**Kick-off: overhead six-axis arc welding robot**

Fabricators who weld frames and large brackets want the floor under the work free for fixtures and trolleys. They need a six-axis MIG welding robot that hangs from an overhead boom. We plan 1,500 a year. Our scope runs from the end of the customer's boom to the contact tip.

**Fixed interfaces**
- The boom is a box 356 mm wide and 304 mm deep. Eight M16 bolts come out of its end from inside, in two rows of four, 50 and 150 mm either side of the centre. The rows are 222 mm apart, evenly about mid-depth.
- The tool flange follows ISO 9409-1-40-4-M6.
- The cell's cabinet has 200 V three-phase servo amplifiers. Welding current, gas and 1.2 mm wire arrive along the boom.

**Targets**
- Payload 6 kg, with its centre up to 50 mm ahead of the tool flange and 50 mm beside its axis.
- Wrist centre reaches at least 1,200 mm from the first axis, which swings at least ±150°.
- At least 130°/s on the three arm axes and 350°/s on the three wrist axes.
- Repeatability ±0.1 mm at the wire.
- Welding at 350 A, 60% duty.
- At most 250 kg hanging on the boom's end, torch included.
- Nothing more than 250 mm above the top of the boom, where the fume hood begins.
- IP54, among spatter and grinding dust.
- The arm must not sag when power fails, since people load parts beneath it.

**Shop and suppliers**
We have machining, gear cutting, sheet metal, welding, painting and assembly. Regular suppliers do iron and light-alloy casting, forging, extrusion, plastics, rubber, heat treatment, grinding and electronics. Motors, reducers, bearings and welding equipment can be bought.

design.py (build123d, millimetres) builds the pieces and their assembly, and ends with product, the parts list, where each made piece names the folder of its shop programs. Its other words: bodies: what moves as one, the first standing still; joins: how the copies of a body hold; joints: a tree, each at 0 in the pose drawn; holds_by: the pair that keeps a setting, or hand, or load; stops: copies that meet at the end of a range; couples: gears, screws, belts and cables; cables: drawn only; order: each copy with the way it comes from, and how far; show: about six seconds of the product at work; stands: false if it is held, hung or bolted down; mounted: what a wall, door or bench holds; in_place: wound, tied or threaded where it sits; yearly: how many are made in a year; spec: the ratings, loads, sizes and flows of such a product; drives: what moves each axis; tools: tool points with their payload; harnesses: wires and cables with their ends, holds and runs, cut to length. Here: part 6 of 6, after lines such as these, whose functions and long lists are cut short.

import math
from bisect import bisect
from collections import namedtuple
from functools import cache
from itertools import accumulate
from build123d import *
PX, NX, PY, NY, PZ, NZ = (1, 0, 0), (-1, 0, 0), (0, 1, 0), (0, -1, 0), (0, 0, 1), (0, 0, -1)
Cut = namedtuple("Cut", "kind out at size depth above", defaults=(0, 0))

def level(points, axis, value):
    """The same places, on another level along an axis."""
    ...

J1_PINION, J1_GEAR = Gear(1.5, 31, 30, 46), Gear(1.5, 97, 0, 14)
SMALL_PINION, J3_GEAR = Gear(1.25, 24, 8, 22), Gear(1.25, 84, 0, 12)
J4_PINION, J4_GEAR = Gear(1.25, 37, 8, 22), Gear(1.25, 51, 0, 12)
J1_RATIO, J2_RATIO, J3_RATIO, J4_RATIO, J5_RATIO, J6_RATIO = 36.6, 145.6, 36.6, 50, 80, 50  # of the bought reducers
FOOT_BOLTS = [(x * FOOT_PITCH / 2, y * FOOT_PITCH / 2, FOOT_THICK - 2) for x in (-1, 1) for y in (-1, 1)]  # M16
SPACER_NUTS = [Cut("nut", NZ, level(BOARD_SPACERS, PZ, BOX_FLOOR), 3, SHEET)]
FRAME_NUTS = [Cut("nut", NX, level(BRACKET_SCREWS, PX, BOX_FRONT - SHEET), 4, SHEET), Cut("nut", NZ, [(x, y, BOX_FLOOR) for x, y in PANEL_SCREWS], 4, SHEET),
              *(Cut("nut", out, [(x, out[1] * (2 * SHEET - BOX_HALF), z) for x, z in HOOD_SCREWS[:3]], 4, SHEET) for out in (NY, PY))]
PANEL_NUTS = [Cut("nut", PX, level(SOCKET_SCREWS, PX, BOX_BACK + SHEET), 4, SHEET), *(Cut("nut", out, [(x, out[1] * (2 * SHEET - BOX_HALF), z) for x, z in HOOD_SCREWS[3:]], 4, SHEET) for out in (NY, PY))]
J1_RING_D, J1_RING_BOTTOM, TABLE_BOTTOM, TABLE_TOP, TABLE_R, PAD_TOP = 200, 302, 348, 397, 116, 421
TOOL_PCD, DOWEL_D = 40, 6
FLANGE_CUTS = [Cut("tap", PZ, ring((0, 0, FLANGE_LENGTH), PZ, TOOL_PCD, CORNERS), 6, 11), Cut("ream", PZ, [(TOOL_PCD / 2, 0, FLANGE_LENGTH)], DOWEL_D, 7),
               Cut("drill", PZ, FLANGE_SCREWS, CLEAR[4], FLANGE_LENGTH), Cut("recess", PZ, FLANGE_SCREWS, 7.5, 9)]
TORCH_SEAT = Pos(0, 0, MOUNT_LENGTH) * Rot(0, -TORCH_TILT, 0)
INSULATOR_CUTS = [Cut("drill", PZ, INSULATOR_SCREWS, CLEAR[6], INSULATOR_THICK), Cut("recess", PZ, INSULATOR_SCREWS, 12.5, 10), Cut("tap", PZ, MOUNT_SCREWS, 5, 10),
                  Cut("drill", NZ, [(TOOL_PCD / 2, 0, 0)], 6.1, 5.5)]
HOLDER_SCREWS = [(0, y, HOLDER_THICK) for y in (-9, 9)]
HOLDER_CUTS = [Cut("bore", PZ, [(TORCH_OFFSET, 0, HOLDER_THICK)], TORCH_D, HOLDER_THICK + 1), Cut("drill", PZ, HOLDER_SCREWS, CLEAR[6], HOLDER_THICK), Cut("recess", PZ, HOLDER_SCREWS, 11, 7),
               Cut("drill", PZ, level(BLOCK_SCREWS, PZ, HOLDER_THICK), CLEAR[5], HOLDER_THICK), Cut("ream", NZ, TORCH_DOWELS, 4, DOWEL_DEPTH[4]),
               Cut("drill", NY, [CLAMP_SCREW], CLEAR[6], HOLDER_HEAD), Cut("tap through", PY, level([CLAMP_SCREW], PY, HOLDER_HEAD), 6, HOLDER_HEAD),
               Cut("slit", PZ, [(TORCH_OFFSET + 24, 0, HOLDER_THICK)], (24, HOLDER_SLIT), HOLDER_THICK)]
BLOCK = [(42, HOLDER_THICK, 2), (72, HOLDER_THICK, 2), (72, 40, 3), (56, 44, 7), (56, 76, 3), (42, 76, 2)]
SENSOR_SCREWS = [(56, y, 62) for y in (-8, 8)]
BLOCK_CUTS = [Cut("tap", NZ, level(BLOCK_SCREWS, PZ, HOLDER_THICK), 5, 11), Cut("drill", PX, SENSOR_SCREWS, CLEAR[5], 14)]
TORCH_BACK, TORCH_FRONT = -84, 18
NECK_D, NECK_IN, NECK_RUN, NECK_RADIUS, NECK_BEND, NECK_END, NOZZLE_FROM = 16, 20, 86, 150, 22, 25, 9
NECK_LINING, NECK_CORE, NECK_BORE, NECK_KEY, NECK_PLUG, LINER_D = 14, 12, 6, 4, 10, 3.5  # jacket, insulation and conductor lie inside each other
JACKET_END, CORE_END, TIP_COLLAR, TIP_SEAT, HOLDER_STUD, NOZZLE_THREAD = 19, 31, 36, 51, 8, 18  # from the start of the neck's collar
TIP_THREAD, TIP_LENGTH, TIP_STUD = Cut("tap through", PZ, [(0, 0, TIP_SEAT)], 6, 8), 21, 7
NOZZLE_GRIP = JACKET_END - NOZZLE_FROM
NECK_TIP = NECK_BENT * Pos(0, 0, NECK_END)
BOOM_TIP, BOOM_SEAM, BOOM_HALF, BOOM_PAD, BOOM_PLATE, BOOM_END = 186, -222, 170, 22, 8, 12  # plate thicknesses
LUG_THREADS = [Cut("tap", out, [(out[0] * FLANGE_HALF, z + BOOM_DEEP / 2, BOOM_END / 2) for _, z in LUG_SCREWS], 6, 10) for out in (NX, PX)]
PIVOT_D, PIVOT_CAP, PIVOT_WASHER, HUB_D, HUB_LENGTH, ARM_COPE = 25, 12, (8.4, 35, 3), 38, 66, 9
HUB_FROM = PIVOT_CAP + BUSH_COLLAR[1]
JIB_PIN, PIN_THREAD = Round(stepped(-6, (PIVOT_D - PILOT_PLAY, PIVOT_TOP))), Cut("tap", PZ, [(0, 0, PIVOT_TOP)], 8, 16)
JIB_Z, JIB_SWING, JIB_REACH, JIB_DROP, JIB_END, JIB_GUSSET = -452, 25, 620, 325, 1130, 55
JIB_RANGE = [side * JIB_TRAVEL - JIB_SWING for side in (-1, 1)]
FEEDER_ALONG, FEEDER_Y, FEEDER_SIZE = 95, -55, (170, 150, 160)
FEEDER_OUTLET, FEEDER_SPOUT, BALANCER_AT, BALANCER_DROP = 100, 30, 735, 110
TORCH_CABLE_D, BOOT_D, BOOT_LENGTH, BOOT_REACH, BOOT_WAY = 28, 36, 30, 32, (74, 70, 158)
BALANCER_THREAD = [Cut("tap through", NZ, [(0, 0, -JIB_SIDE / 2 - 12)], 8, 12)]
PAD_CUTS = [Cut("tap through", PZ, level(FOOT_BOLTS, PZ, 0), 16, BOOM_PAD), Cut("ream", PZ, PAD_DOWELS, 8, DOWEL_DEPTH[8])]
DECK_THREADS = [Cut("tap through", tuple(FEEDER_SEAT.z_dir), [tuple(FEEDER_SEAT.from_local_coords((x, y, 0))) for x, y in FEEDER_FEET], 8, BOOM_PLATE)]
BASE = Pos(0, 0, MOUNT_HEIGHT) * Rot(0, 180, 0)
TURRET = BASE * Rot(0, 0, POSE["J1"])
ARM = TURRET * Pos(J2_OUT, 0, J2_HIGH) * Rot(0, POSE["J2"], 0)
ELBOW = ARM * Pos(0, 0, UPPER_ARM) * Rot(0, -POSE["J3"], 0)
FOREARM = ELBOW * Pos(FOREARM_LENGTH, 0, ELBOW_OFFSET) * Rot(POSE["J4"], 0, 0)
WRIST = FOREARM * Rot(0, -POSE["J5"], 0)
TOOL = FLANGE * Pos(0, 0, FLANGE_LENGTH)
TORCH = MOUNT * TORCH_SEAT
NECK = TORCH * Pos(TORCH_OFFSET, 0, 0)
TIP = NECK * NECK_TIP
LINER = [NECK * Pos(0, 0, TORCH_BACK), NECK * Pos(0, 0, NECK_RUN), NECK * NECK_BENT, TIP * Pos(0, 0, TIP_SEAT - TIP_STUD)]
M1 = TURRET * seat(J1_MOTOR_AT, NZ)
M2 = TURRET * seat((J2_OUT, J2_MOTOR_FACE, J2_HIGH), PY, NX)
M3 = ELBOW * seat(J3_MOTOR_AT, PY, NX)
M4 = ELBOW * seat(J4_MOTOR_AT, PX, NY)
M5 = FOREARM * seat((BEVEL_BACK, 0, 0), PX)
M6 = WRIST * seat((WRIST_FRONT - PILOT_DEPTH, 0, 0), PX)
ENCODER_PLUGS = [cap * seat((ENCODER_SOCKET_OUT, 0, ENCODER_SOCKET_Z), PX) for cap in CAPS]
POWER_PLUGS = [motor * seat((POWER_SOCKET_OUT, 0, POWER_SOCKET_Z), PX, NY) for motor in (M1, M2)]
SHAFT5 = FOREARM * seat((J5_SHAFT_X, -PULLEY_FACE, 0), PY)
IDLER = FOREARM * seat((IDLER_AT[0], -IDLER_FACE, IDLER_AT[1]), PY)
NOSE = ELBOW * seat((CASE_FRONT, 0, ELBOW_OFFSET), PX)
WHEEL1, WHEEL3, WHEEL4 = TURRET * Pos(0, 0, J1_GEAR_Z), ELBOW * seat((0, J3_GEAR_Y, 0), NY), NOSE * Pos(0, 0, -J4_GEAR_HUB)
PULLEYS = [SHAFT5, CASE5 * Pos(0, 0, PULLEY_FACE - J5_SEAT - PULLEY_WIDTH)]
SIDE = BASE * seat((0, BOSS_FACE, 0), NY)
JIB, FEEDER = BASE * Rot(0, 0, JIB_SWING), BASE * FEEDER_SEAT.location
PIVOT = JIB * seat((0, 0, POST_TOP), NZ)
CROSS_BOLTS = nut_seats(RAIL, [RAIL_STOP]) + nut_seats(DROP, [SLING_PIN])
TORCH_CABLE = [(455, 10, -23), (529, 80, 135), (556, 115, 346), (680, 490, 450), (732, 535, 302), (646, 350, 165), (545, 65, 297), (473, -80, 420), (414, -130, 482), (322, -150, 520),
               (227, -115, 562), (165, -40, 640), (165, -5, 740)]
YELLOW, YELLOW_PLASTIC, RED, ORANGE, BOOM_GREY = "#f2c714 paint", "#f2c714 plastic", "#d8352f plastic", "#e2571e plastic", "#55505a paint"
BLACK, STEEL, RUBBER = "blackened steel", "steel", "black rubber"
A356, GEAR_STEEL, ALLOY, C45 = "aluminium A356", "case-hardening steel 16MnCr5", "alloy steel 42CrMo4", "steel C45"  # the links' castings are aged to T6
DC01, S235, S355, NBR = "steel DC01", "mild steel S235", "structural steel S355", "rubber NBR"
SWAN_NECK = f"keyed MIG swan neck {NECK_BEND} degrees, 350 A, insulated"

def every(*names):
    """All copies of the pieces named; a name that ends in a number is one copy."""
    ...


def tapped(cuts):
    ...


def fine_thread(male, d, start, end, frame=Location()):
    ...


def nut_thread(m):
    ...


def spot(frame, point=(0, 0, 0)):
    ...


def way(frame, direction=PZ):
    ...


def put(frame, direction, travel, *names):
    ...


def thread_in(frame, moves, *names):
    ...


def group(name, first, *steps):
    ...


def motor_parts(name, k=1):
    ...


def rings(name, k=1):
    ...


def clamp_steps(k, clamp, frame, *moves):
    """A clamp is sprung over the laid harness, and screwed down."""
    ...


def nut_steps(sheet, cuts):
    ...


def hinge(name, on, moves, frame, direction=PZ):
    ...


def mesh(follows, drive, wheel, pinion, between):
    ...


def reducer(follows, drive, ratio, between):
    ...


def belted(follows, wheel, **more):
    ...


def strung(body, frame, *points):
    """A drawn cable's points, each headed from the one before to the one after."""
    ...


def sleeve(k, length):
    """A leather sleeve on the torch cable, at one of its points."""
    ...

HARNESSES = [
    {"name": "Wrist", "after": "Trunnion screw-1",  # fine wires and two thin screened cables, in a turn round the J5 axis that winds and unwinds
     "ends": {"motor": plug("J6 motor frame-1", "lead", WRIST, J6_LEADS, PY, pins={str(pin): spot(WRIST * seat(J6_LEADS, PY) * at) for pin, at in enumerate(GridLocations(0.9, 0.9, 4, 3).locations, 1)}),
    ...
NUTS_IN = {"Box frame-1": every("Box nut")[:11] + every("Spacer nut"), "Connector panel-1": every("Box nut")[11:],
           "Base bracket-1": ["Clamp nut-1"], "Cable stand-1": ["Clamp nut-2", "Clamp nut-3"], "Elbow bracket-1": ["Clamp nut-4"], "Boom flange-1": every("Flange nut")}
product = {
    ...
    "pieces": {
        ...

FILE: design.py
        "Tool flange": {"folder": "tool_flange", "material": ALLOY, "finish": "zinc steel", "threads": tapped(FLANGE_CUTS)},
        "Flange screw": {"bought": "ISO4762 M4x20", "finish": BLACK},
        "Dowel": {"bought": "ISO2338 6x12"},
        "Insulator": {"folder": "insulator", "material": "phenolic laminate", "finish": "#b8623a plastic", "threads": tapped(INSULATOR_CUTS)},
        "Insulator washer": {"bought": "ISO7089 M6"},
        "Insulator screw": {"bought": "ISO4762 M6x16", "finish": BLACK},
        "Breakaway mount": {"bought": "breakaway torch mount with 24 V switch, yields at 12 N m", "finish": "aluminium", "material": "aluminium", "grams": 330, "threads": tapped([Cut("tap", tuple(Plane(TORCH_SEAT).z_dir), [tuple((TORCH_SEAT * Pos(x, y)).position) for x, y, _ in HOLDER_SCREWS], 6, 14)])},
        "Mount screw": {"bought": "ISO4762 M5x12", "finish": BLACK},
        "Torch holder": {"folder": "torch_holder", "material": "aluminium 6061-T6", "finish": "black anodised aluminium", "threads": tapped(HOLDER_CUTS)},
        "Torch dowel": {"bought": "ISO2338 4x12"},
        "Torch diamond pin": {"bought": "hardened diamond locating pin 4x12, shank p6", "finish": STEEL, "material": "steel", "grams": 1},
        "Holder screw": {"bought": "ISO4762 M6x20", "finish": BLACK},
        "Torch clamp screw": {"bought": "ISO4762 M6x40", "finish": BLACK},
        "Sensor block": {"folder": "sensor_block", "material": "copper", "finish": "copper", "threads": tapped(BLOCK_CUTS)},
        "Block screw": {"bought": "ISO4762 M5x25", "finish": BLACK},
        "Seam sensor": {"bought": "laser seam sensor 24 V 5 W", "finish": "#2a1614 paint", "material": "aluminium", "grams": 420, "threads": tapped([Cut("tap", PX, level(SENSOR_SCREWS, PX, BLOCK[0][0]), 5, 9)])},
        "Sensor screw": {"bought": "ISO4762 M5x20", "finish": "zinc steel"},
        "Torch body": {"bought": "MIG robot torch body 350 A with keyed neck collet", "finish": "black plastic", "material": "PA6-GF30", "grams": 550},
        "Neck": {"bought": SWAN_NECK, "finish": "nickel", "material": "stainless steel", "grams": 90, "threads": [fine_thread(True, NOZZLE_THREAD, NOZZLE_FROM, JACKET_END, NECK_TIP)]},
        "Neck insulation": {"bought": SWAN_NECK, "finish": "#8a5a2b plastic", "material": "glass silicone laminate", "grams": 15},
        "Neck conductor": {"bought": SWAN_NECK, "finish": "copper", "material": "copper", "grams": 160, "threads": [fine_thread(False, 8, CORE_END, CORE_END - HOLDER_STUD - 2, NECK_TIP)]},
        "Tip holder": {"bought": "contact tip holder M8x1 to M6, with gas holes", "finish": "copper", "material": "copper", "grams": 16, "threads": [*tapped([TIP_THREAD]), fine_thread(True, 8, CORE_END, CORE_END - HOLDER_STUD)]},
        "Contact tip": {"bought": "contact tip M6x28 for 1.2 mm wire", "finish": "copper", "material": "copper", "grams": 9, "threads": [{"male": True, "d": 6, "pitch": 1, "from": [0, 0, 0], "to": [0, 0, -TIP_STUD]}]},
        "Nozzle bush": {"bought": "ceramic spatter guard 16.5x12x17", "finish": "white plastic", "material": "alumina ceramic", "grams": 6},
        "Nozzle": {"bought": "screw-on gas nozzle M18x1, 13 mm mouth", "finish": "nickel", "material": "copper", "grams": 75, "threads": [fine_thread(False, NOZZLE_THREAD, 0, NOZZLE_GRIP + 2)]},
        "Boom pad": {"folder": "boom_pad", "material": S235, "finish": BOOM_GREY, "threads": tapped(PAD_CUTS)},
        "Foot dowel": {"bought": "ISO2338 8x24"},
        "Boom side": {"folder": "boom_side", "material": S235, "finish": BOOM_GREY},
        "Boom deck": {"folder": "boom_deck", "material": S235, "finish": BOOM_GREY, "threads": tapped(DECK_THREADS)},
        "Boom flange": {"folder": "boom_flange", "material": S235, "finish": BOOM_GREY, "threads": tapped(LUG_THREADS)},
        "Flange nut": {"bought": "weld nut DIN 929 M16", "finish": STEEL, "material": "steel", "grams": 29, "threads": nut_thread(16)},
        "Boom lug": {"folder": "boom_lug", "material": S235, "finish": BOOM_GREY},
        "Lug screw": {"bought": "ISO7380 M6x16", "finish": BLACK},
        "Jib post": {"folder": "jib_post", "material": S235, "finish": "light grey paint"},
        "Post cap": {"folder": "post_cap", "material": S235, "finish": "light grey paint"},
        "Jib pin": {"folder": "jib_pin", "material": S355, "finish": STEEL, "threads": tapped([PIN_THREAD])},
        "Jib hub": {"folder": "jib_hub", "material": S355, "finish": "light grey paint"},
        "Jib bush": {"bought": "flanged dry bush ISO 3547 25x28x21.5, PTFE on bronze", "finish": "bronze", "material": "bronze", "grams": 28},
        "Pivot washer": {"bought": "shaft end washer 8.4x35x3", "finish": "zinc steel", "material": "steel", "grams": 21},
        "Pivot screw": {"bought": "ISO4762 M8x16", "finish": "zinc steel"},
        "Jib arm": {"folder": "jib_arm", "material": S235, "finish": "black paint"},
        "Jib drop": {"folder": "jib_drop", "material": S235, "finish": "black paint"},
        "Jib rail": {"folder": "jib_rail", "material": S235, "finish": "black paint"},
        "Jib gusset": {"folder": "jib_gusset", "material": S235, "finish": "black paint"},
        "Jib stop": {"folder": "jib_stop", "material": S235, "finish": "black paint"},
        "Cross bolt": {"bought": "ISO7380 M8x55", "finish": BLACK},
        "Cross bolt nut": {"bought": "ISO7040 M8", "finish": BLACK},
        "Foot washer": {"bought": "ISO7089 M16"},
        "Foot bolt": {"bought": "ISO4762 M16x40", "finish": BLACK},
        "Wire feeder": {"bought": "four-roll wire feeder 42 V 100 W", "finish": "light grey paint", "material": "steel", "grams": 6500},
        "Feeder screw": {"bought": "ISO4762 M8x12", "finish": BLACK},
        "Cable balancer": {"bought": "spring balancer 2 to 3 kg with rail strap", "finish": "#3a2c2e paint", "material": "steel", "grams": 700, "threads": tapped(BALANCER_THREAD)},
        "Balancer screw": {"bought": "ISO4762 M8x16", "finish": BLACK},
        "Torch cable boot": {"bought": "breakout boot of the MIG torch cable", "finish": "white plastic", "material": "silicone rubber", "grams": 18},
    },
    "bodies": {
        "base": ["Base-1"],
        "jib": every("Jib hub", "Jib bush", "Jib arm", "Jib stop", "Jib drop", "Jib rail", "Jib gusset", "Cross bolt", "Cross bolt nut", "Cable balancer", "Balancer screw"),
        "elbow": every("Short stop post", "Short post screw", "Clamp nut-4", "Arm clamp-4", "Grease nipple-3", "Grease nipple-4", "Drain plug-4", "Drain plug-5", "Elbow housing", "J3 case",
            "J3 case O-ring", "J3 case bolt", "J3 bearing outer ring", "J3 wave washer", "Tube seal", *motor_parts("J3 motor")[:4], "J3 motor O-ring", "J3 motor screw", *motor_parts("J4 motor")[:4],
            "J4 motor O-ring", "J4 motor screw", "Nose", "Nose screw", "J4 flexspline", "J4 case screw", "J4 seal", "Elbow bracket", "Elbow bracket screw", "Wrist clamp-1",
            "Air fitting", "Cover spacer", "Rim seal", "Case seal", "Elbow cover", "Elbow cover screw", "Clamp screw-6", "Clamp screw-7"),
        "turret": ["Clamp nut-2", "Clamp nut-3", "Main clamp-2", "J1 case-1", "J1 bearing outer ring-1", "J1 wave washer-1", "J1 seal-1", "J1 case O-ring-1", "Turret-1", *every("J1 case dowel"),
            *every("J1 case bolt"), *every("Large motor frame"), *every("Large motor stator"), *every("Large motor brake"), *every("Large motor encoder"),
            *every("Large motor O-ring"), *every("J1 motor screw"), *every("J2 motor screw"), *every("Encoder cap"), *every("J1 cap screw"), *every("J2 cap screw"),
            *every("Encoder plug", "Angled encoder plug"), *every("Power plug"), "J2 case-1", "J2 case O-ring-1", *every("J2 case bolt"), "Long stop post-1", *every("Lifting eye"), "Cable stand-1",
            *every("Stand screw"), "Arm clamp-1", "Striker-1", "Striker screw-1", "Stop sleeve-1", "Long post screw-1", "Grease nipple-1", "Drain plug-1", "Clamp screw-2", "Clamp screw-3"],
        "J1 gear": ["J1 input-1", "J1 centre gear-1", *every("J1 gear screw"), "J1 bearing inner ring-1"],
        "J1 rotor": ["Large motor rotor-1", "J1 pinion-1", "J1 pinion washer-1", "J1 pinion screw-1"],
        "J2 rotor": ["Large motor rotor-2", "J2 input-1", "J2 draw bolt-1"],
        "upper arm": ["Arm clamp-2", "Arm clamp-3", "J2 carrier-1", "J2 carrier O-ring-1", "Upper arm-1", *every("J2 arm washer"), *every("J2 arm bolt"), *every("Arm spacer"), "Arm cover-1",
            *every("Arm cover screw"), "J3 carrier-1", "J3 carrier O-ring-1", "J3 tube O-ring-1", *every("J3 arm bolt"), "J3 cable tube-1", *every("J3 tube screw"), "J3 grommet-1",
            *every("J2 dowel", "J3 arm washer", "Buffer", "Arm earth washer", "Arm earth screw"), "Grease nipple-2", "Drain plug-2", "Clamp screw-4", "Clamp screw-5"],
        "forearm": every("Drain plug-3", "J4 circular spline", "J4 cable tube", "J4 tube O-ring", "J4 dowel", "J4 output screw", "Spindle", "Spindle washer", "Spindle screw", "Forearm", "J5 gearbox", "J5 gearbox screw",
            *motor_parts("J5 motor")[:4], "J5 motor screw", "J5 belt", "Idler stud", "Idler bearing inner ring", "Idler screw", "J5 circular spline", "J5 case screw",
            "J5 bearing outer ring", "J5 seal", "Fork gasket", "Gear cover", "Cable cover", "Gear cover screw", "Gear cover bolt", "Cable cover screw", "Cable cover bolt",
            "Wrist clamp-2", "Tine clamp", "Clamp screw-8", "Clamp screw-9"),
        "J3 gear": ["J3 input-1", "J3 centre gear-1", *every("J3 gear screw"), "J3 bearing inner ring-1"],
        "J3 rotor": ["J3 motor rotor-1", "Small pinion-1", "Pinion washer-1", "Pinion screw-1"],
        "J4 gear": ["J4 wave generator-1", "J4 gear-1", *every("J4 gear screw")],
        "J4 rotor": ["J4 motor rotor-1", "J4 pinion-1", "Pinion washer-2", "Pinion screw-2"],
        "J5 input": ["J5 wave generator-1", "J5 pulley-1", "Pulley set screw-2"],
        "J5 shaft": ["J5 bevel wheel-1", "J5 shaft-1", "J5 draw bolt-1", "Drive pulley-1", "Pulley set screw-1"],
        "J5 rotor": ["J5 bevel pinion-1", "J5 motor rotor-1", "Hub set screw-1"],
        "idler": ["Idler bearing outer ring-1"],
        "wrist": ["J5 bearing inner ring-1", "Wrist housing-1", "J5 flexspline-1", *every("J5 dowel", "J5 output screw"), "Cable bush-1", "Trunnion-1", *every("Trunnion screw"), "Wrist gasket-1",
            "Wrist lid-1", *every("Wrist lid screw"), "J6 motor frame-1", "J6 motor stator-1", "J6 motor brake-1", "J6 motor encoder-1", *every("J6 motor screw"),
            "J6 circular spline-1", *every("J6 case screw")],
        "J6 rotor": ["J6 motor rotor-1", "J6 wave generator-1", "Hub set screw-2"],
        "flange": ["J6 flexspline-1", "Tool flange-1", *every("Flange screw"), "Dowel-1", "Insulator-1", *every("Insulator washer"), *every("Insulator screw"), "Breakaway mount-1",
            *every("Mount screw"), "Torch holder-1", *every("Holder screw"), "Torch clamp screw-1", "Sensor block-1", *every("Block screw"), "Seam sensor-1", *every("Sensor screw"),
            *every("Torch dowel", "Torch diamond pin"), "Torch body-1", "Neck-1", "Neck insulation-1", "Neck conductor-1", "Tip holder-1", "Contact tip-1", "Nozzle bush-1", "Nozzle-1"],
    },

    "joins": [  # the oversize that seals, dowels and shafts in bearings have by their standards isn't drawn
        *([a, b, "press"] for name, b in (  # the bearings' outer rings slide in their bores
            ("J1 bearing inner ring", "J1 input-1"), ("J3 bearing inner ring", "J3 input-1"), ("J5 bearing inner ring", "Trunnion-1"),
            ("J1 seal", "Turret-1"), ("Tube seal", "Elbow housing-1"), ("J4 seal", "Elbow housing-1"), ("J5 seal", "Forearm-1"),
            ("J1 grommet", "J1 cable tube-1"), ("J3 grommet", "J3 cable tube-1"), ("Cable bush", "Wrist housing-1"), ("Stop sleeve", "Long stop post-1"), ("Blanking plug-1", "Battery plate-1"),
            ("Blanking plug-2", "Base-1"), ("J1 carrier dowel", "J1 carrier-1"), ("J1 case dowel", "J1 case-1"), ("Foot dowel", "Boom pad-1"), ("Jib bush", "Jib hub-1"), ("Idler bearing inner ring", "Idler stud-1"),
            ("J2 dowel", "J2 carrier-1"), ("J4 dowel", "Spindle-1"), ("J5 dowel", "Wrist housing-1"), ("Dowel", "Tool flange-1"), ("Torch dowel", "Torch holder-1"),
            ("Torch diamond pin", "Torch holder-1")) for a in every(name)),
        *([a, b, "glue"] for name, b in (("Stop pad", "Stop block-1"), ("Floor seal", "Box frame-1"), ("Roof seal-1", "Box frame-1"), ("Roof seal-2", "Connector panel-1"),
                                         ("Rim seal", "Elbow housing-1"), ("Case seal", "Elbow housing-1")) for a in every(name)),
        *([nut, sheet, "weld"] for sheet, nuts in NUTS_IN.items() for nut in nuts),  # projection welds, before the coat
        ["Torch body-1", "Torch holder-1", "clamp"], ["Neck-1", "Torch body-1", "clamp"],
        *([a, b, "weld"] for a, b in (  # MIG fillets
            ("Boom side-1", "Boom pad-1"), ("Boom side-2", "Boom pad-1"), ("Boom deck-1", "Boom side-1"), ("Boom deck-1", "Boom side-2"), ("Boom deck-1", "Boom pad-1"),
            ("Boom flange-1", "Boom pad-1"), ("Boom flange-1", "Boom deck-1"), ("Boom flange-1", "Boom side-1"), ("Boom flange-1", "Boom side-2"),
            ("Jib post-1", "Boom deck-1"), ("Post cap-1", "Jib post-1"), ("Jib pin-1", "Post cap-1"), ("Jib arm-1", "Jib hub-1"), ("Jib stop-1", "Jib arm-1"),
            ("Jib drop-1", "Jib arm-1"), ("Jib rail-1", "Jib drop-1"), ("Jib gusset-1", "Jib drop-1"), ("Jib gusset-1", "Jib rail-1"),
            ("Jib gusset-2", "Jib drop-1"), ("Jib gusset-2", "Jib arm-1"))),
    ],
    "joints": [
        hinge("J1", "base", "turret", TURRET * Pos(0, 0, TABLE_BOTTOM)),
        hinge("J2", "turret", "upper arm", ARM, PY),
        hinge("J3", "upper arm", "elbow", ELBOW, NY),
        hinge("J4", "elbow", "forearm", NOSE),
        hinge("J5", "forearm", "wrist", WRIST, NY),
        hinge("J6", "wrist", "flange", TOOL),
        {**hinge("jib", "base", "jib", PIVOT * Pos(0, 0, HUB_FROM + HUB_LENGTH / 2), NZ), "range": JIB_RANGE, "holds_by": "load"},
        hinge("J1 gear", "turret", "J1 gear", WHEEL1),
        hinge("J1 rotor", "turret", "J1 rotor", M1, NZ),
        hinge("J2 rotor", "turret", "J2 rotor", M2),
        hinge("J3 gear", "elbow", "J3 gear", WHEEL3),
        hinge("J3 rotor", "elbow", "J3 rotor", M3, NZ),
        hinge("J4 gear", "elbow", "J4 gear", WHEEL4),
        hinge("J4 rotor", "elbow", "J4 rotor", M4),
        hinge("J5 input", "forearm", "J5 input", PULLEYS[1]),
        hinge("idler", "forearm", "idler", IDLER, NZ),
        hinge("J5 shaft", "forearm", "J5 shaft", SHAFT5, NZ),
        hinge("J5 rotor", "forearm", "J5 rotor", M5),
        hinge("J6 rotor", "wrist", "J6 rotor", M6),
    ],
    "stops": [{"joint": "jib", "at": end, "between": ["Jib stop-1", "Post cap-1"]} for end in JIB_RANGE],
    "couples": [
        reducer("J1 gear", "J1", J1_RATIO, ["J1 input-1", "J1 carrier-1"]),
        mesh("J1 rotor", "J1 gear", J1_GEAR, J1_PINION, ["J1 pinion-1", "J1 centre gear-1"]),
        reducer("J2 rotor", "J2", J2_RATIO, ["J2 input-1", "J2 carrier-1"]),
        reducer("J3 gear", "J3", J3_RATIO, ["J3 input-1", "J3 carrier-1"]),
        mesh("J3 rotor", "J3 gear", J3_GEAR, SMALL_PINION, ["Small pinion-1", "J3 centre gear-1"]),
        reducer("J4 gear", "J4", J4_RATIO + 1, ["J4 wave generator-1", "J4 circular spline-1"]),
        mesh("J4 rotor", "J4 gear", J4_GEAR, J4_PINION, ["J4 pinion-1", "J4 gear-1"]),
        reducer("J5 input", "J5", -J5_RATIO, ["J5 wave generator-1", "J5 flexspline-1"]),
        belted("J5 shaft", "Drive pulley-1"),
        belted("idler", "Idler bearing outer ring-1", crossed=True),
        reducer("J5 rotor", "J5 shaft", 1, ["J5 bevel pinion-1", "J5 bevel wheel-1"]),
        reducer("J6 rotor", "J6", -J6_RATIO, ["J6 wave generator-1", "J6 flexspline-1"]),
    ],
    "drives": [{"joint": joint, "by": [f"{motor} stator-{k}", f"{motor} rotor-{k}"], "rated": rated, "peak": peak, "speed": speed, "brake": True} for joint, motor, k, rated, peak, speed in (
        ("J1", "Large motor", 1, 430, 980, 150), ("J2", "Large motor", 2, 550, 1300, 160), ("J3", "J3 motor", 1, 185, 450, 170),
        ("J4", "J4 motor", 1, 58, 120, 400), ("J5", "J5 motor", 1, 22, 45, 400), ("J6", "J6 motor", 1, 7, 23, 520))],
    "tools": [{"on": "Tool flange-1", "at": spot(TOOL), "payload_kg": 6}],
    "harnesses": HARNESSES,
    "cables": [
        {"d": TORCH_CABLE_D, "finish": RUBBER, "through": [["base", spot(FEEDER, (FEEDER_SIZE[0] / 2 + FEEDER_SPOUT, 0, FEEDER_OUTLET)), way(FEEDER, PX)], strung("base", BASE, *TORCH_CABLE)[0],
                                                *strung("jib", BASE, *TORCH_CABLE)[1:-4], strung("flange", BASE, *TORCH_CABLE)[-2], ["flange", spot(NECK, (0, 0, TORCH_BACK)), way(NECK)]]},
        {"d": LINER_D, "finish": STEEL, "through": [["flange", spot(frame), way(frame)] for frame in LINER]},  # the end of its liner, which leads the wire through the neck into the contact tip
        {"d": 2, "finish": STEEL, "through": strung("jib", JIB, (BALANCER_AT, 0, JIB_Z + JIB_DROP + BALANCER_DROP + 46), (BALANCER_AT, 44, 155))},  # the balancer's cord
        sleeve(5, 50), sleeve(7, 70),
        {"d": 22, "finish": RUBBER, "through": strung("jib", BASE, TORCH_CABLE[8], (444, -108, 408), (468, -95, 340))},  # a spare branch of the sheath, capped
        {"d": 9, "finish": ORANGE, "through": strung("jib", JIB, (710, 0, -58), (684, 0, -26), (650, 0, 4), (612, 0, -36), (JIB_REACH, 0, -72))},  # a sling carries the cable's first bend
        *({"d": 12, "finish": "zinc steel", "through": strung("jib", JIB, *ends)} for ends in (((BALANCER_AT - 4, 0, -96), (710, 0, -58)), ((JIB_REACH, 0, -115), (JIB_REACH, 0, -72)))),  # its two hooks
        {"d": 32, "finish": ORANGE, "through": strung("jib", JIB, (636, 0, -2), (570, 0, -46))},  # its spare length, folded up
        {"d": 5, "finish": STEEL, "through": strung("jib", JIB, (650, 0, 4), (524, -140, 124))},
        {"d": 12, "finish": "#2aa6d8 plastic", "through": [["base", spot(FEEDER, (-FEEDER_SIZE[0] / 2 - FEEDER_SPOUT, 0, FEEDER_OUTLET)), way(FEEDER, NX)],  # wire conduit from the drum
                                                           *strung("base", BASE, (70, FEEDER_Y, -296), (-49, FEEDER_Y, -350), (-163, FEEDER_Y, -339), (BOOM_SEAM, FEEDER_Y, -320))[1:]]},
    ],
    "order": [
        {"put": ["Base-1"]},
        # J1
        group("stop block", ["Stop block"], put(BASE, NY, 40, "Stop pad-1"), put(BASE, PY, 40, "Stop pad-2")), put(BASE, PZ, 120, "@stop block"), put(BASE, PZ, 130, "Stop block bolt"),
        put(BASE, NY, 60, "J1 outlet washer"), put(BASE, NY, 70, "J1 outlet plug"),
        # A bearing is pressed onto its loose input, and a dowel into the bare reducer, each with the anvil right behind it
        group("J1 input", ["J1 input"], put(BASE, PZ, 40, "J1 centre gear"), put(BASE, PZ, 40, "J1 gear screw"), put(BASE, PZ, 20, *rings("J1 bearing"))),
        group("J1 reducer", ["J1 case", "J1 carrier"], put(BASE, NZ, 20, "J1 carrier dowel"), put(BASE, NZ, 20, "J1 carrier O-ring", "J1 tube O-ring"),
              put(BASE, PZ, 20, "J1 case dowel"), put(BASE, PZ, 20, "J1 case O-ring"), put(BASE, PZ, 40, "@J1 input")),
        group("turret", ["Turret"], put(TURRET, NZ, 60, "J1 seal"), put(TURRET, NZ, 60, "J1 wave washer"), put(TURRET, NZ, 30, "Striker"), put(TURRET, NZ, 60, "Striker screw"), put(TURRET, NZ, 70, "@J1 reducer"), put(TURRET, NZ, 100, "J1 case bolt"),
              put(TURRET, NZ, 130, "J1 cable tube")),  # each cable tube goes in by hand, and the bolted reducer's bore leads it into its seal
        put(TURRET, PZ, 90, "@turret"), put(BASE, NZ, 300, "J1 carrier washer", "Blanking plug-2"), put(BASE, NZ, 330, "J1 carrier bolt"),
        put(TURRET, PZ, 40, "Lifting eye-1"), put(TURRET, PZ, 40, "Lifting eye-2"), put(TURRET, NY, 20, "Grease nipple-1", "Drain plug-1"),
        group("cable stand", ["Cable stand"], put(TURRET, NY, 10, "Clamp nut-2"), put(TURRET, NZ, 10, "Clamp nut-3")), put(TURRET, PZ, 220, "@cable stand"), put(TURRET, PZ, 230, "Stand screw"),
        group("J1 drive", motor_parts("Large motor"), put(M1, PZ, 50, "J1 pinion"), put(M1, PZ, 20, "J1 pinion washer"), put(M1, PZ, 30, "J1 pinion screw"), put(M1, PZ, 80, "Large motor O-ring-1"),
              put(M1, NZ, 50, "Encoder cap-1"), put(M1, NZ, 50, "J1 cap screw")),
        put(M1, NZ, 300, "@J1 drive"), put(M1, NZ, 250, "J1 motor screw"), put(ENCODER_PLUGS[0], PZ, 30, "Encoder plug-1"), put(POWER_PLUGS[0], PZ, 20, "Power plug-1"),
        # J2
        group("J2 reducer", ["J2 case", "J2 carrier"], put(TURRET, PY, 20, "J2 dowel")),
        put(TURRET, PY, 100, "J2 case O-ring"), put(TURRET, PY, 110, "@J2 reducer"), put(TURRET, PY, 120, "J2 case bolt"),
        group("J2 drive", motor_parts("Large motor", 2), put(M2, PZ, 50, "J2 input"), put(M2, PZ, 60, "J2 draw bolt"), put(M2, PZ, 110, "Large motor O-ring-2"),
              put(M2, NZ, 50, "Encoder cap-2"), put(M2, NZ, 50, "J2 cap screw")),
        put(M2, NZ, 260, "@J2 drive"), put(M2, NZ, 250, "J2 motor screw"), put(ENCODER_PLUGS[1], PZ, 30, "Angled encoder plug"), put(POWER_PLUGS[1], PZ, 20, "Power plug-2"),
        put(TURRET, PY, 120, "Long stop post"), put(TURRET, PY, 140, "Long post screw"), put(TURRET, PY, 70, "Stop sleeve"), put(TURRET, PY, 40, "J2 carrier O-ring"),
        group("upper arm", ["Upper arm"], put(ARM, NY, 20, "Buffer"), put(ARM, PY, 90, "Grease nipple-2", "Drain plug-2"), put(ARM, PY, 20, "Arm spacer", "Arm earth washer"), put(ARM, PY, 40, "Arm earth screw")),
        put(ARM, PY, 60, "@upper arm"), put(ARM, PY, 100, "J2 arm washer"), put(ARM, PY, 130, "J2 arm bolt"),
        # J3, and the J4 drive
        group("J3 input", ["J3 input"], put(ELBOW, NY, 30, "J3 centre gear"), put(ELBOW, NY, 30, "J3 gear screw"), put(ELBOW, NY, 20, *rings("J3 bearing"))),
        group("J3 reducer", ["J3 case", "J3 carrier"], put(ELBOW, PY, 10, "J3 tube O-ring"), put(ELBOW, NY, 10, "J3 case O-ring"), put(ELBOW, NY, 30, "@J3 input")),
        group("J3 drive", motor_parts("J3 motor"), put(M3, PZ, 30, "Small pinion-1"), put(M3, PZ, 20, "Pinion washer-1"), put(M3, PZ, 20, "Pinion screw-1"), put(M3, PZ, 40, "J3 motor O-ring")),
        group("J4 drive", motor_parts("J4 motor"), put(M4, PZ, 30, "J4 pinion"), put(M4, PZ, 20, "Pinion washer-2"), put(M4, PZ, 20, "Pinion screw-2"), put(M4, PZ, 40, "J4 motor O-ring")),
        group("elbow", ["Elbow housing"], put(ELBOW, PY, 50, "Tube seal"), put(ELBOW, PY, 50, "J3 wave washer"), put(ELBOW, PX, 40, "J4 seal"), put(ELBOW, PY, 40, "@J3 reducer"), put(ELBOW, PY, 70, "J3 case bolt"),
              put(ELBOW, NY, 140, "@J3 drive"), put(ELBOW, NY, 150, "J3 motor screw"), put(ELBOW, NX, 210, "@J4 drive"), put(ELBOW, NX, 190, "J4 motor screw"),
              put(ELBOW, PY, 80, "Short stop post"), put(ELBOW, PY, 90, "Short post screw"), put(ELBOW, PX, 20, "Grease nipple-3"), put(ELBOW, NY, 40, "Grease nipple-4"),
              put(ELBOW, NX, 20, "Drain plug-4"), put(ELBOW, PY, 20, "Drain plug-5"), put(ELBOW, NY, 140, "Air fitting")),
        put(ARM, NY, 30, "J3 carrier O-ring"), put(ARM, NY, 30, "@elbow"), put(ARM, PY, 110, "J3 arm washer"), put(ARM, PY, 120, "J3 arm bolt"), put(ARM, PY, 190, "J3 cable tube"), put(ARM, PY, 100, "J3 tube screw"),
        group("elbow bracket", ["Elbow bracket"], put(ELBOW, NZ, 10, "Clamp nut-4")), put(ELBOW, NY, 140, "@elbow bracket"), put(ELBOW, NY, 140, "Elbow bracket screw"),
        # J4
        group("J4 reducer", ["J4 flexspline", "J4 circular spline", "J4 wave generator"], put(NOSE, NZ, 20, "J4 gear"), put(NOSE, NZ, 30, "J4 gear screw"), put(NOSE, PZ, 15, "J4 tube O-ring")),
        group("spindle", ["Spindle"], put(NOSE, PZ, 15, "J4 dowel")),
        put(NOSE, PZ, 20, "Nose"), put(NOSE, PZ, 40, "Nose screw"), put(NOSE, PZ, 50, "@J4 reducer"), put(NOSE, PZ, 50, "J4 case screw"), put(NOSE, PZ, 100, "J4 cable tube"),
        put(NOSE, PZ, 20, "@spindle"), put(NOSE, PZ, 30, "J4 output screw"),
        # Forearm and wrist with their two reducers, built on the bench
        *(group(f"J{k} motor", motor_parts(f"J{k} motor"), put(frame, PZ, 25, hub), put(frame, NX, 25, f"Hub set screw-{k - 4}")) for k, frame, hub in ((5, M5, "J5 bevel pinion"), (6, M6, "J6 wave generator"))),
        group("J6 drive", ["J6 circular spline", "J6 flexspline"], put(M6, NZ, 30, "@J6 motor"), put(M6, NZ, 120, "J6 motor screw")),
        group("wrist", ["Wrist housing"], put(WRIST, NY, 15, "J5 dowel"), put(WRIST, NX, 10, "Wrist gasket"), put(WRIST, NX, 10, "Wrist lid"), put(WRIST, NX, 15, "Wrist lid screw")),
        group("J5 drive", ["J5 gearbox", "J5 bevel wheel"], put(M5, NZ, 30, "@J5 motor"), put(M5, NZ, 120, "J5 motor screw")),
        group("J5 shaft", ["J5 shaft"], put(FOREARM, NY, 15, "Drive pulley"), put(FOREARM, PX, 25, "Pulley set screw-1")),
        group("J5 reducer", ["J5 circular spline", "J5 flexspline", "J5 wave generator"], put(FOREARM, NY, 15, "J5 pulley"), put(FOREARM, PX, 40, "Pulley set screw-2")),
        group("trunnion", ["Trunnion"], put(FOREARM, NY, 25, *rings("J5 bearing"))),
        group("idler", ["Idler stud"], put(FOREARM, NY, 15, *rings("Idler bearing"))),
        group("forearm", ["Forearm"], put(FOREARM, PX, 320, "@J5 drive"), put(FOREARM, PX, 170, "J5 gearbox screw"), put(FOREARM, NY, 75, "@J5 shaft"), put(FOREARM, PY, 90, "J5 draw bolt"),
              put(FOREARM, PY, 40, "J5 seal"), put(WRIST, PX, 140, "@wrist"), put(FOREARM, NY, 50, "@J5 reducer"), put(FOREARM, NY, 40, "J5 case screw"), put(FOREARM, PY, 120, "J5 output screw"),
              put(WRIST, PX, 120, "@J6 drive"), put(WRIST, PX, 60, "J6 case screw"), put(WRIST, PX, 10, "Tool flange"), put(WRIST, PX, 35, "Flange screw"), put(WRIST, PX, 15, "Dowel"),
              put(FOREARM, PY, 45, "@trunnion"), put(FOREARM, PY, 55, "Trunnion screw"), put(FOREARM, PY, 55, "Cable bush"), *clamp_steps(9, "Tine clamp", FOREARM, (0, 30, 0)),
              {"put": ["J5 belt-1"], "in_place": "wound"},  # hooked over the flanged pulley and slid onto the plain one, with 3.8 of slack while the idler is out
              put(FOREARM, NY, 30, "@idler"), put(FOREARM, NY, 45, "Idler screw"),
              put(FOREARM, NY, 10, "Fork gasket-1"), put(FOREARM, NY, 15, "Gear cover"), put(FOREARM, NY, 25, "Gear cover screw", "Gear cover bolt", "Drain plug-3")),
        put(ELBOW, PX, 50, "@forearm"),
        *(thread_in(FOREARM, [(back, 0, 0), (0, 0, side * 20)], *every(name)[half]) for name, back in (("Spindle washer", 10), ("Spindle screw", 22)) for side, half in ((1, slice(4)), (-1, slice(4, 8)))),
        # Rear box
        group("base bracket", ["Base bracket"], put(BASE, PY, 10, "Clamp nut-1")),
        group("box frame", ["Box frame"], *nut_steps("Box frame-1", FRAME_NUTS + SPACER_NUTS), put(BASE, PX, 10, "Box gasket"), put(BASE, PX, 10, "@base bracket"), put(BASE, PX, 220, "Base bracket screw")),
        put(BASE, NX, 220, "@box frame"), put(BASE, NX, 130, "Box screw", "Earth sleeve-2"), put(BASE, NX, 130, "Bonding washer"), put(BASE, NX, 130, "Bonding screw"),
        put(BASE, PZ, 190, "Board spacer"), put(BASE, PZ, 190, "Junction board"), put(BASE, PZ, 190, "Board screw"),
        group("panel", ["Connector panel"], *nut_steps("Connector panel-1", PANEL_NUTS), put(BASE, NX, 20, "Panel socket", "Panel plug"), put(BASE, NX, 20, "Signal socket", "Signal plug"), put(BASE, NX, 110, "Socket screw"),
              put(BASE, NX, 20, "Air union"), put(BASE, PX, 25, "Union nut")),
        put(BASE, NX, 30, "@panel"), put(BASE, PZ, 190, "Panel screw"),
        group("battery plate", ["Battery plate"], put(SIDE, PZ, 55, "Battery case"), put(SIDE, PZ, 15, "Battery case screw"), put(SIDE, PZ, 15, "Blanking plug-1")),
        # Split grommets and clamps, once the harness is in
        thread_in(BASE, [(0, 0, 28), (0, 200, 0)], "J1 grommet"), put(ARM, PY, 110, "J3 grommet"),
        *clamp_steps(1, "Main clamp-1", BASE, (0, -200, 0)), *clamp_steps(2, "Main clamp-2", TURRET, (0, 38, 0), (-260, 0, 0)), *clamp_steps(3, "Arm clamp-1", TURRET, (0, 0, 30), (0, 100, 0)),
        *clamp_steps(4, "Arm clamp-2", ARM, (0, 40, 0)), *clamp_steps(5, "Arm clamp-3", ARM, (0, 40, 0)), *clamp_steps(6, "Arm clamp-4", ELBOW, (0, 0, 25), (0, -80, 0)),
        *clamp_steps(7, "Wrist clamp-1", ELBOW, (0, -140, 0)), *clamp_steps(8, "Wrist clamp-2", FOREARM, (0, 60, 0)),
        # Seals and covers
        put(BASE, NY, 20, "Floor seal-1"), put(BASE, PY, 20, "Floor seal-2"), put(BASE, PZ, 20, "Roof seal"), put(ELBOW, NY, 140, "Rim seal"), put(ELBOW, NY, 140, "Case seal"),
        put(SIDE, PZ, 40, "Plate gasket"), put(SIDE, PZ, 80, "@battery plate"), put(SIDE, PZ, 45, "Plate screw"), put(SIDE, PZ, 80, "Cell"), put(SIDE, PZ, 30, "Battery lid"), put(SIDE, PZ, 30, "Battery lid screw"),
        put(SIDE, PZ, 45, "Earth sleeve-1"), put(SIDE, PZ, 45, "Earth washer"), put(SIDE, PZ, 50, "Earth screw"),
        thread_in(BASE, [(0, 0, 10), (-230, 0, 0)], "Box hood"),
        put(BASE, NY, 15, *every("Hood screw")[:6]), put(BASE, PY, 15, *every("Hood screw")[6:]),
        put(ARM, PY, 40, "Arm cover"), put(ARM, PY, 20, "Arm cover screw"),
        put(ELBOW, NY, 150, "Cover spacer"), put(ELBOW, NY, 150, "Elbow cover"), put(ELBOW, NY, 20, "Elbow cover screw"),
        put(FOREARM, PY, 10, "Fork gasket-2"), put(FOREARM, PY, 20, "Cable cover"), put(FOREARM, PY, 25, "Cable cover screw", "Cable cover bolt"),
        # In the cell
        group("boom flange", ["Boom flange"], put(BASE, PX, 15, "Flange nut")),
        group("pivot", ["Post cap"], put(PIVOT, PZ, 25, "Jib pin")),
        group("boom", ["Boom pad"], put(BASE, NY, 20, "Boom side-1"), put(BASE, NZ, 320, "Boom deck"), put(BASE, PY, 20, "Boom side-2"), put(BASE, NX, 20, "@boom flange"),
              put(BASE, NZ, 130, "Jib post"), put(PIVOT, PZ, 20, "@pivot"), put(BASE, PZ, 20, "Foot dowel"),
              put(BASE, NY, 20, "Boom lug-1"), put(BASE, NY, 25, *every("Lug screw")[:7]), put(BASE, PY, 20, "Boom lug-2"), put(BASE, PY, 25, *every("Lug screw")[7:])),
        group("jib", ["Jib hub"], put(JIB, PX, 20, "Jib arm"), put(JIB, PZ, 20, "Jib stop"), put(JIB, PX, 20, "Jib drop"), put(JIB, PX, 20, "Jib rail"), put(JIB, (1, 0, -1), 30, "Jib gusset-1"), put(JIB, (-1, 0, 1), 30, "Jib gusset-2"),
              put(PIVOT, NZ, 30, "Jib bush-1"), put(PIVOT, PZ, 30, "Jib bush-2")),
        put(BASE, NZ, 30, "@boom"), *(thread_in(BASE, [(0, 0, 50), (x, 2 * y, 0)], f"Foot {part}-{k}") for k, (x, y, _) in enumerate(FOOT_BOLTS, 1) for part in ("washer", "bolt")),
        put(FEEDER, PZ, 20, "Wire feeder"), put(FEEDER, PZ, 30, "Feeder screw"),
        put(PIVOT, PZ, 80, "@jib"), put(PIVOT, PZ, 10, "Pivot washer"), put(PIVOT, PZ, 25, "Pivot screw"), put(JIB, PX, 430, "Cable balancer"), put(JIB, NZ, 30, "Balancer screw"),
        *(step for k, at in enumerate(CROSS_BOLTS, 1) for step in (put(at, PZ, 60, f"Cross bolt-{k}"), put(at, NZ, 20, f"Cross bolt nut-{k}"))),
        put(TOOL, PZ, 15, "Insulator"), put(TOOL, PZ, 20, "Insulator washer"), put(TOOL, PZ, 30, "Insulator screw"), put(TOOL, PZ, 10, "Breakaway mount"), put(TOOL, PZ, 60, "Mount screw"),
        group("holder", ["Torch holder"], put(TORCH, NZ, 10, "Torch dowel", "Torch diamond pin")), put(TORCH, PZ, 10, "@holder"), put(TORCH, PZ, 35, "Holder screw"),
        group("sensor", ["Seam sensor"], put(TORCH, PX, 10, "Sensor block"), put(TORCH, PX, 40, "Sensor screw")), put(TORCH, PZ, 10, "@sensor"), put(TORCH, NZ, 30, "Block screw"),
        put(TORCH, NZ, 25, "Torch body"), put(TORCH, NY, 45, "Torch clamp screw"),
        group("neck", ["Neck", "Neck insulation", "Neck conductor"], put(TIP, PZ, 20, "Nozzle bush"), put(TIP, PZ, 20, "Tip holder"), put(TIP, PZ, 15, "Contact tip"), put(TIP, PZ, 70, "Nozzle")), put(TORCH, PZ, 40, "@neck"),
        put(BASE, BOOT_WAY, 40, "Torch cable boot"),
    ],
    "show": [
        {"move": {"J1": -60, "J2": 88, "J3": 92, "J4": 40, "J5": 45, "J6": -100, "jib": -65}, "seconds": 2},
        {"move": {"J1": 30, "J2": 72, "J3": 68, "J4": -40, "J5": 50, "J6": 100, "jib": 5}, "seconds": 2.4, "steady": True},
        {"move": {"J1": 115, "J2": 60, "J3": 45, "J4": -90, "J5": 20, "J6": 180, "jib": 65}, "seconds": 1.4},
    ],
    "stands": False,
    "mounted": ["Boom flange-1"],
    "spec": {"grams": 138000 + 3000 + 70000, "volts": 200, "watts": 1000, "ip": 54, "mates": [["Tool flange-1", f"PCD {TOOL_PCD}"]]},  # robot, and estimates for the torch and for the boom's nose with jib and feeder
}
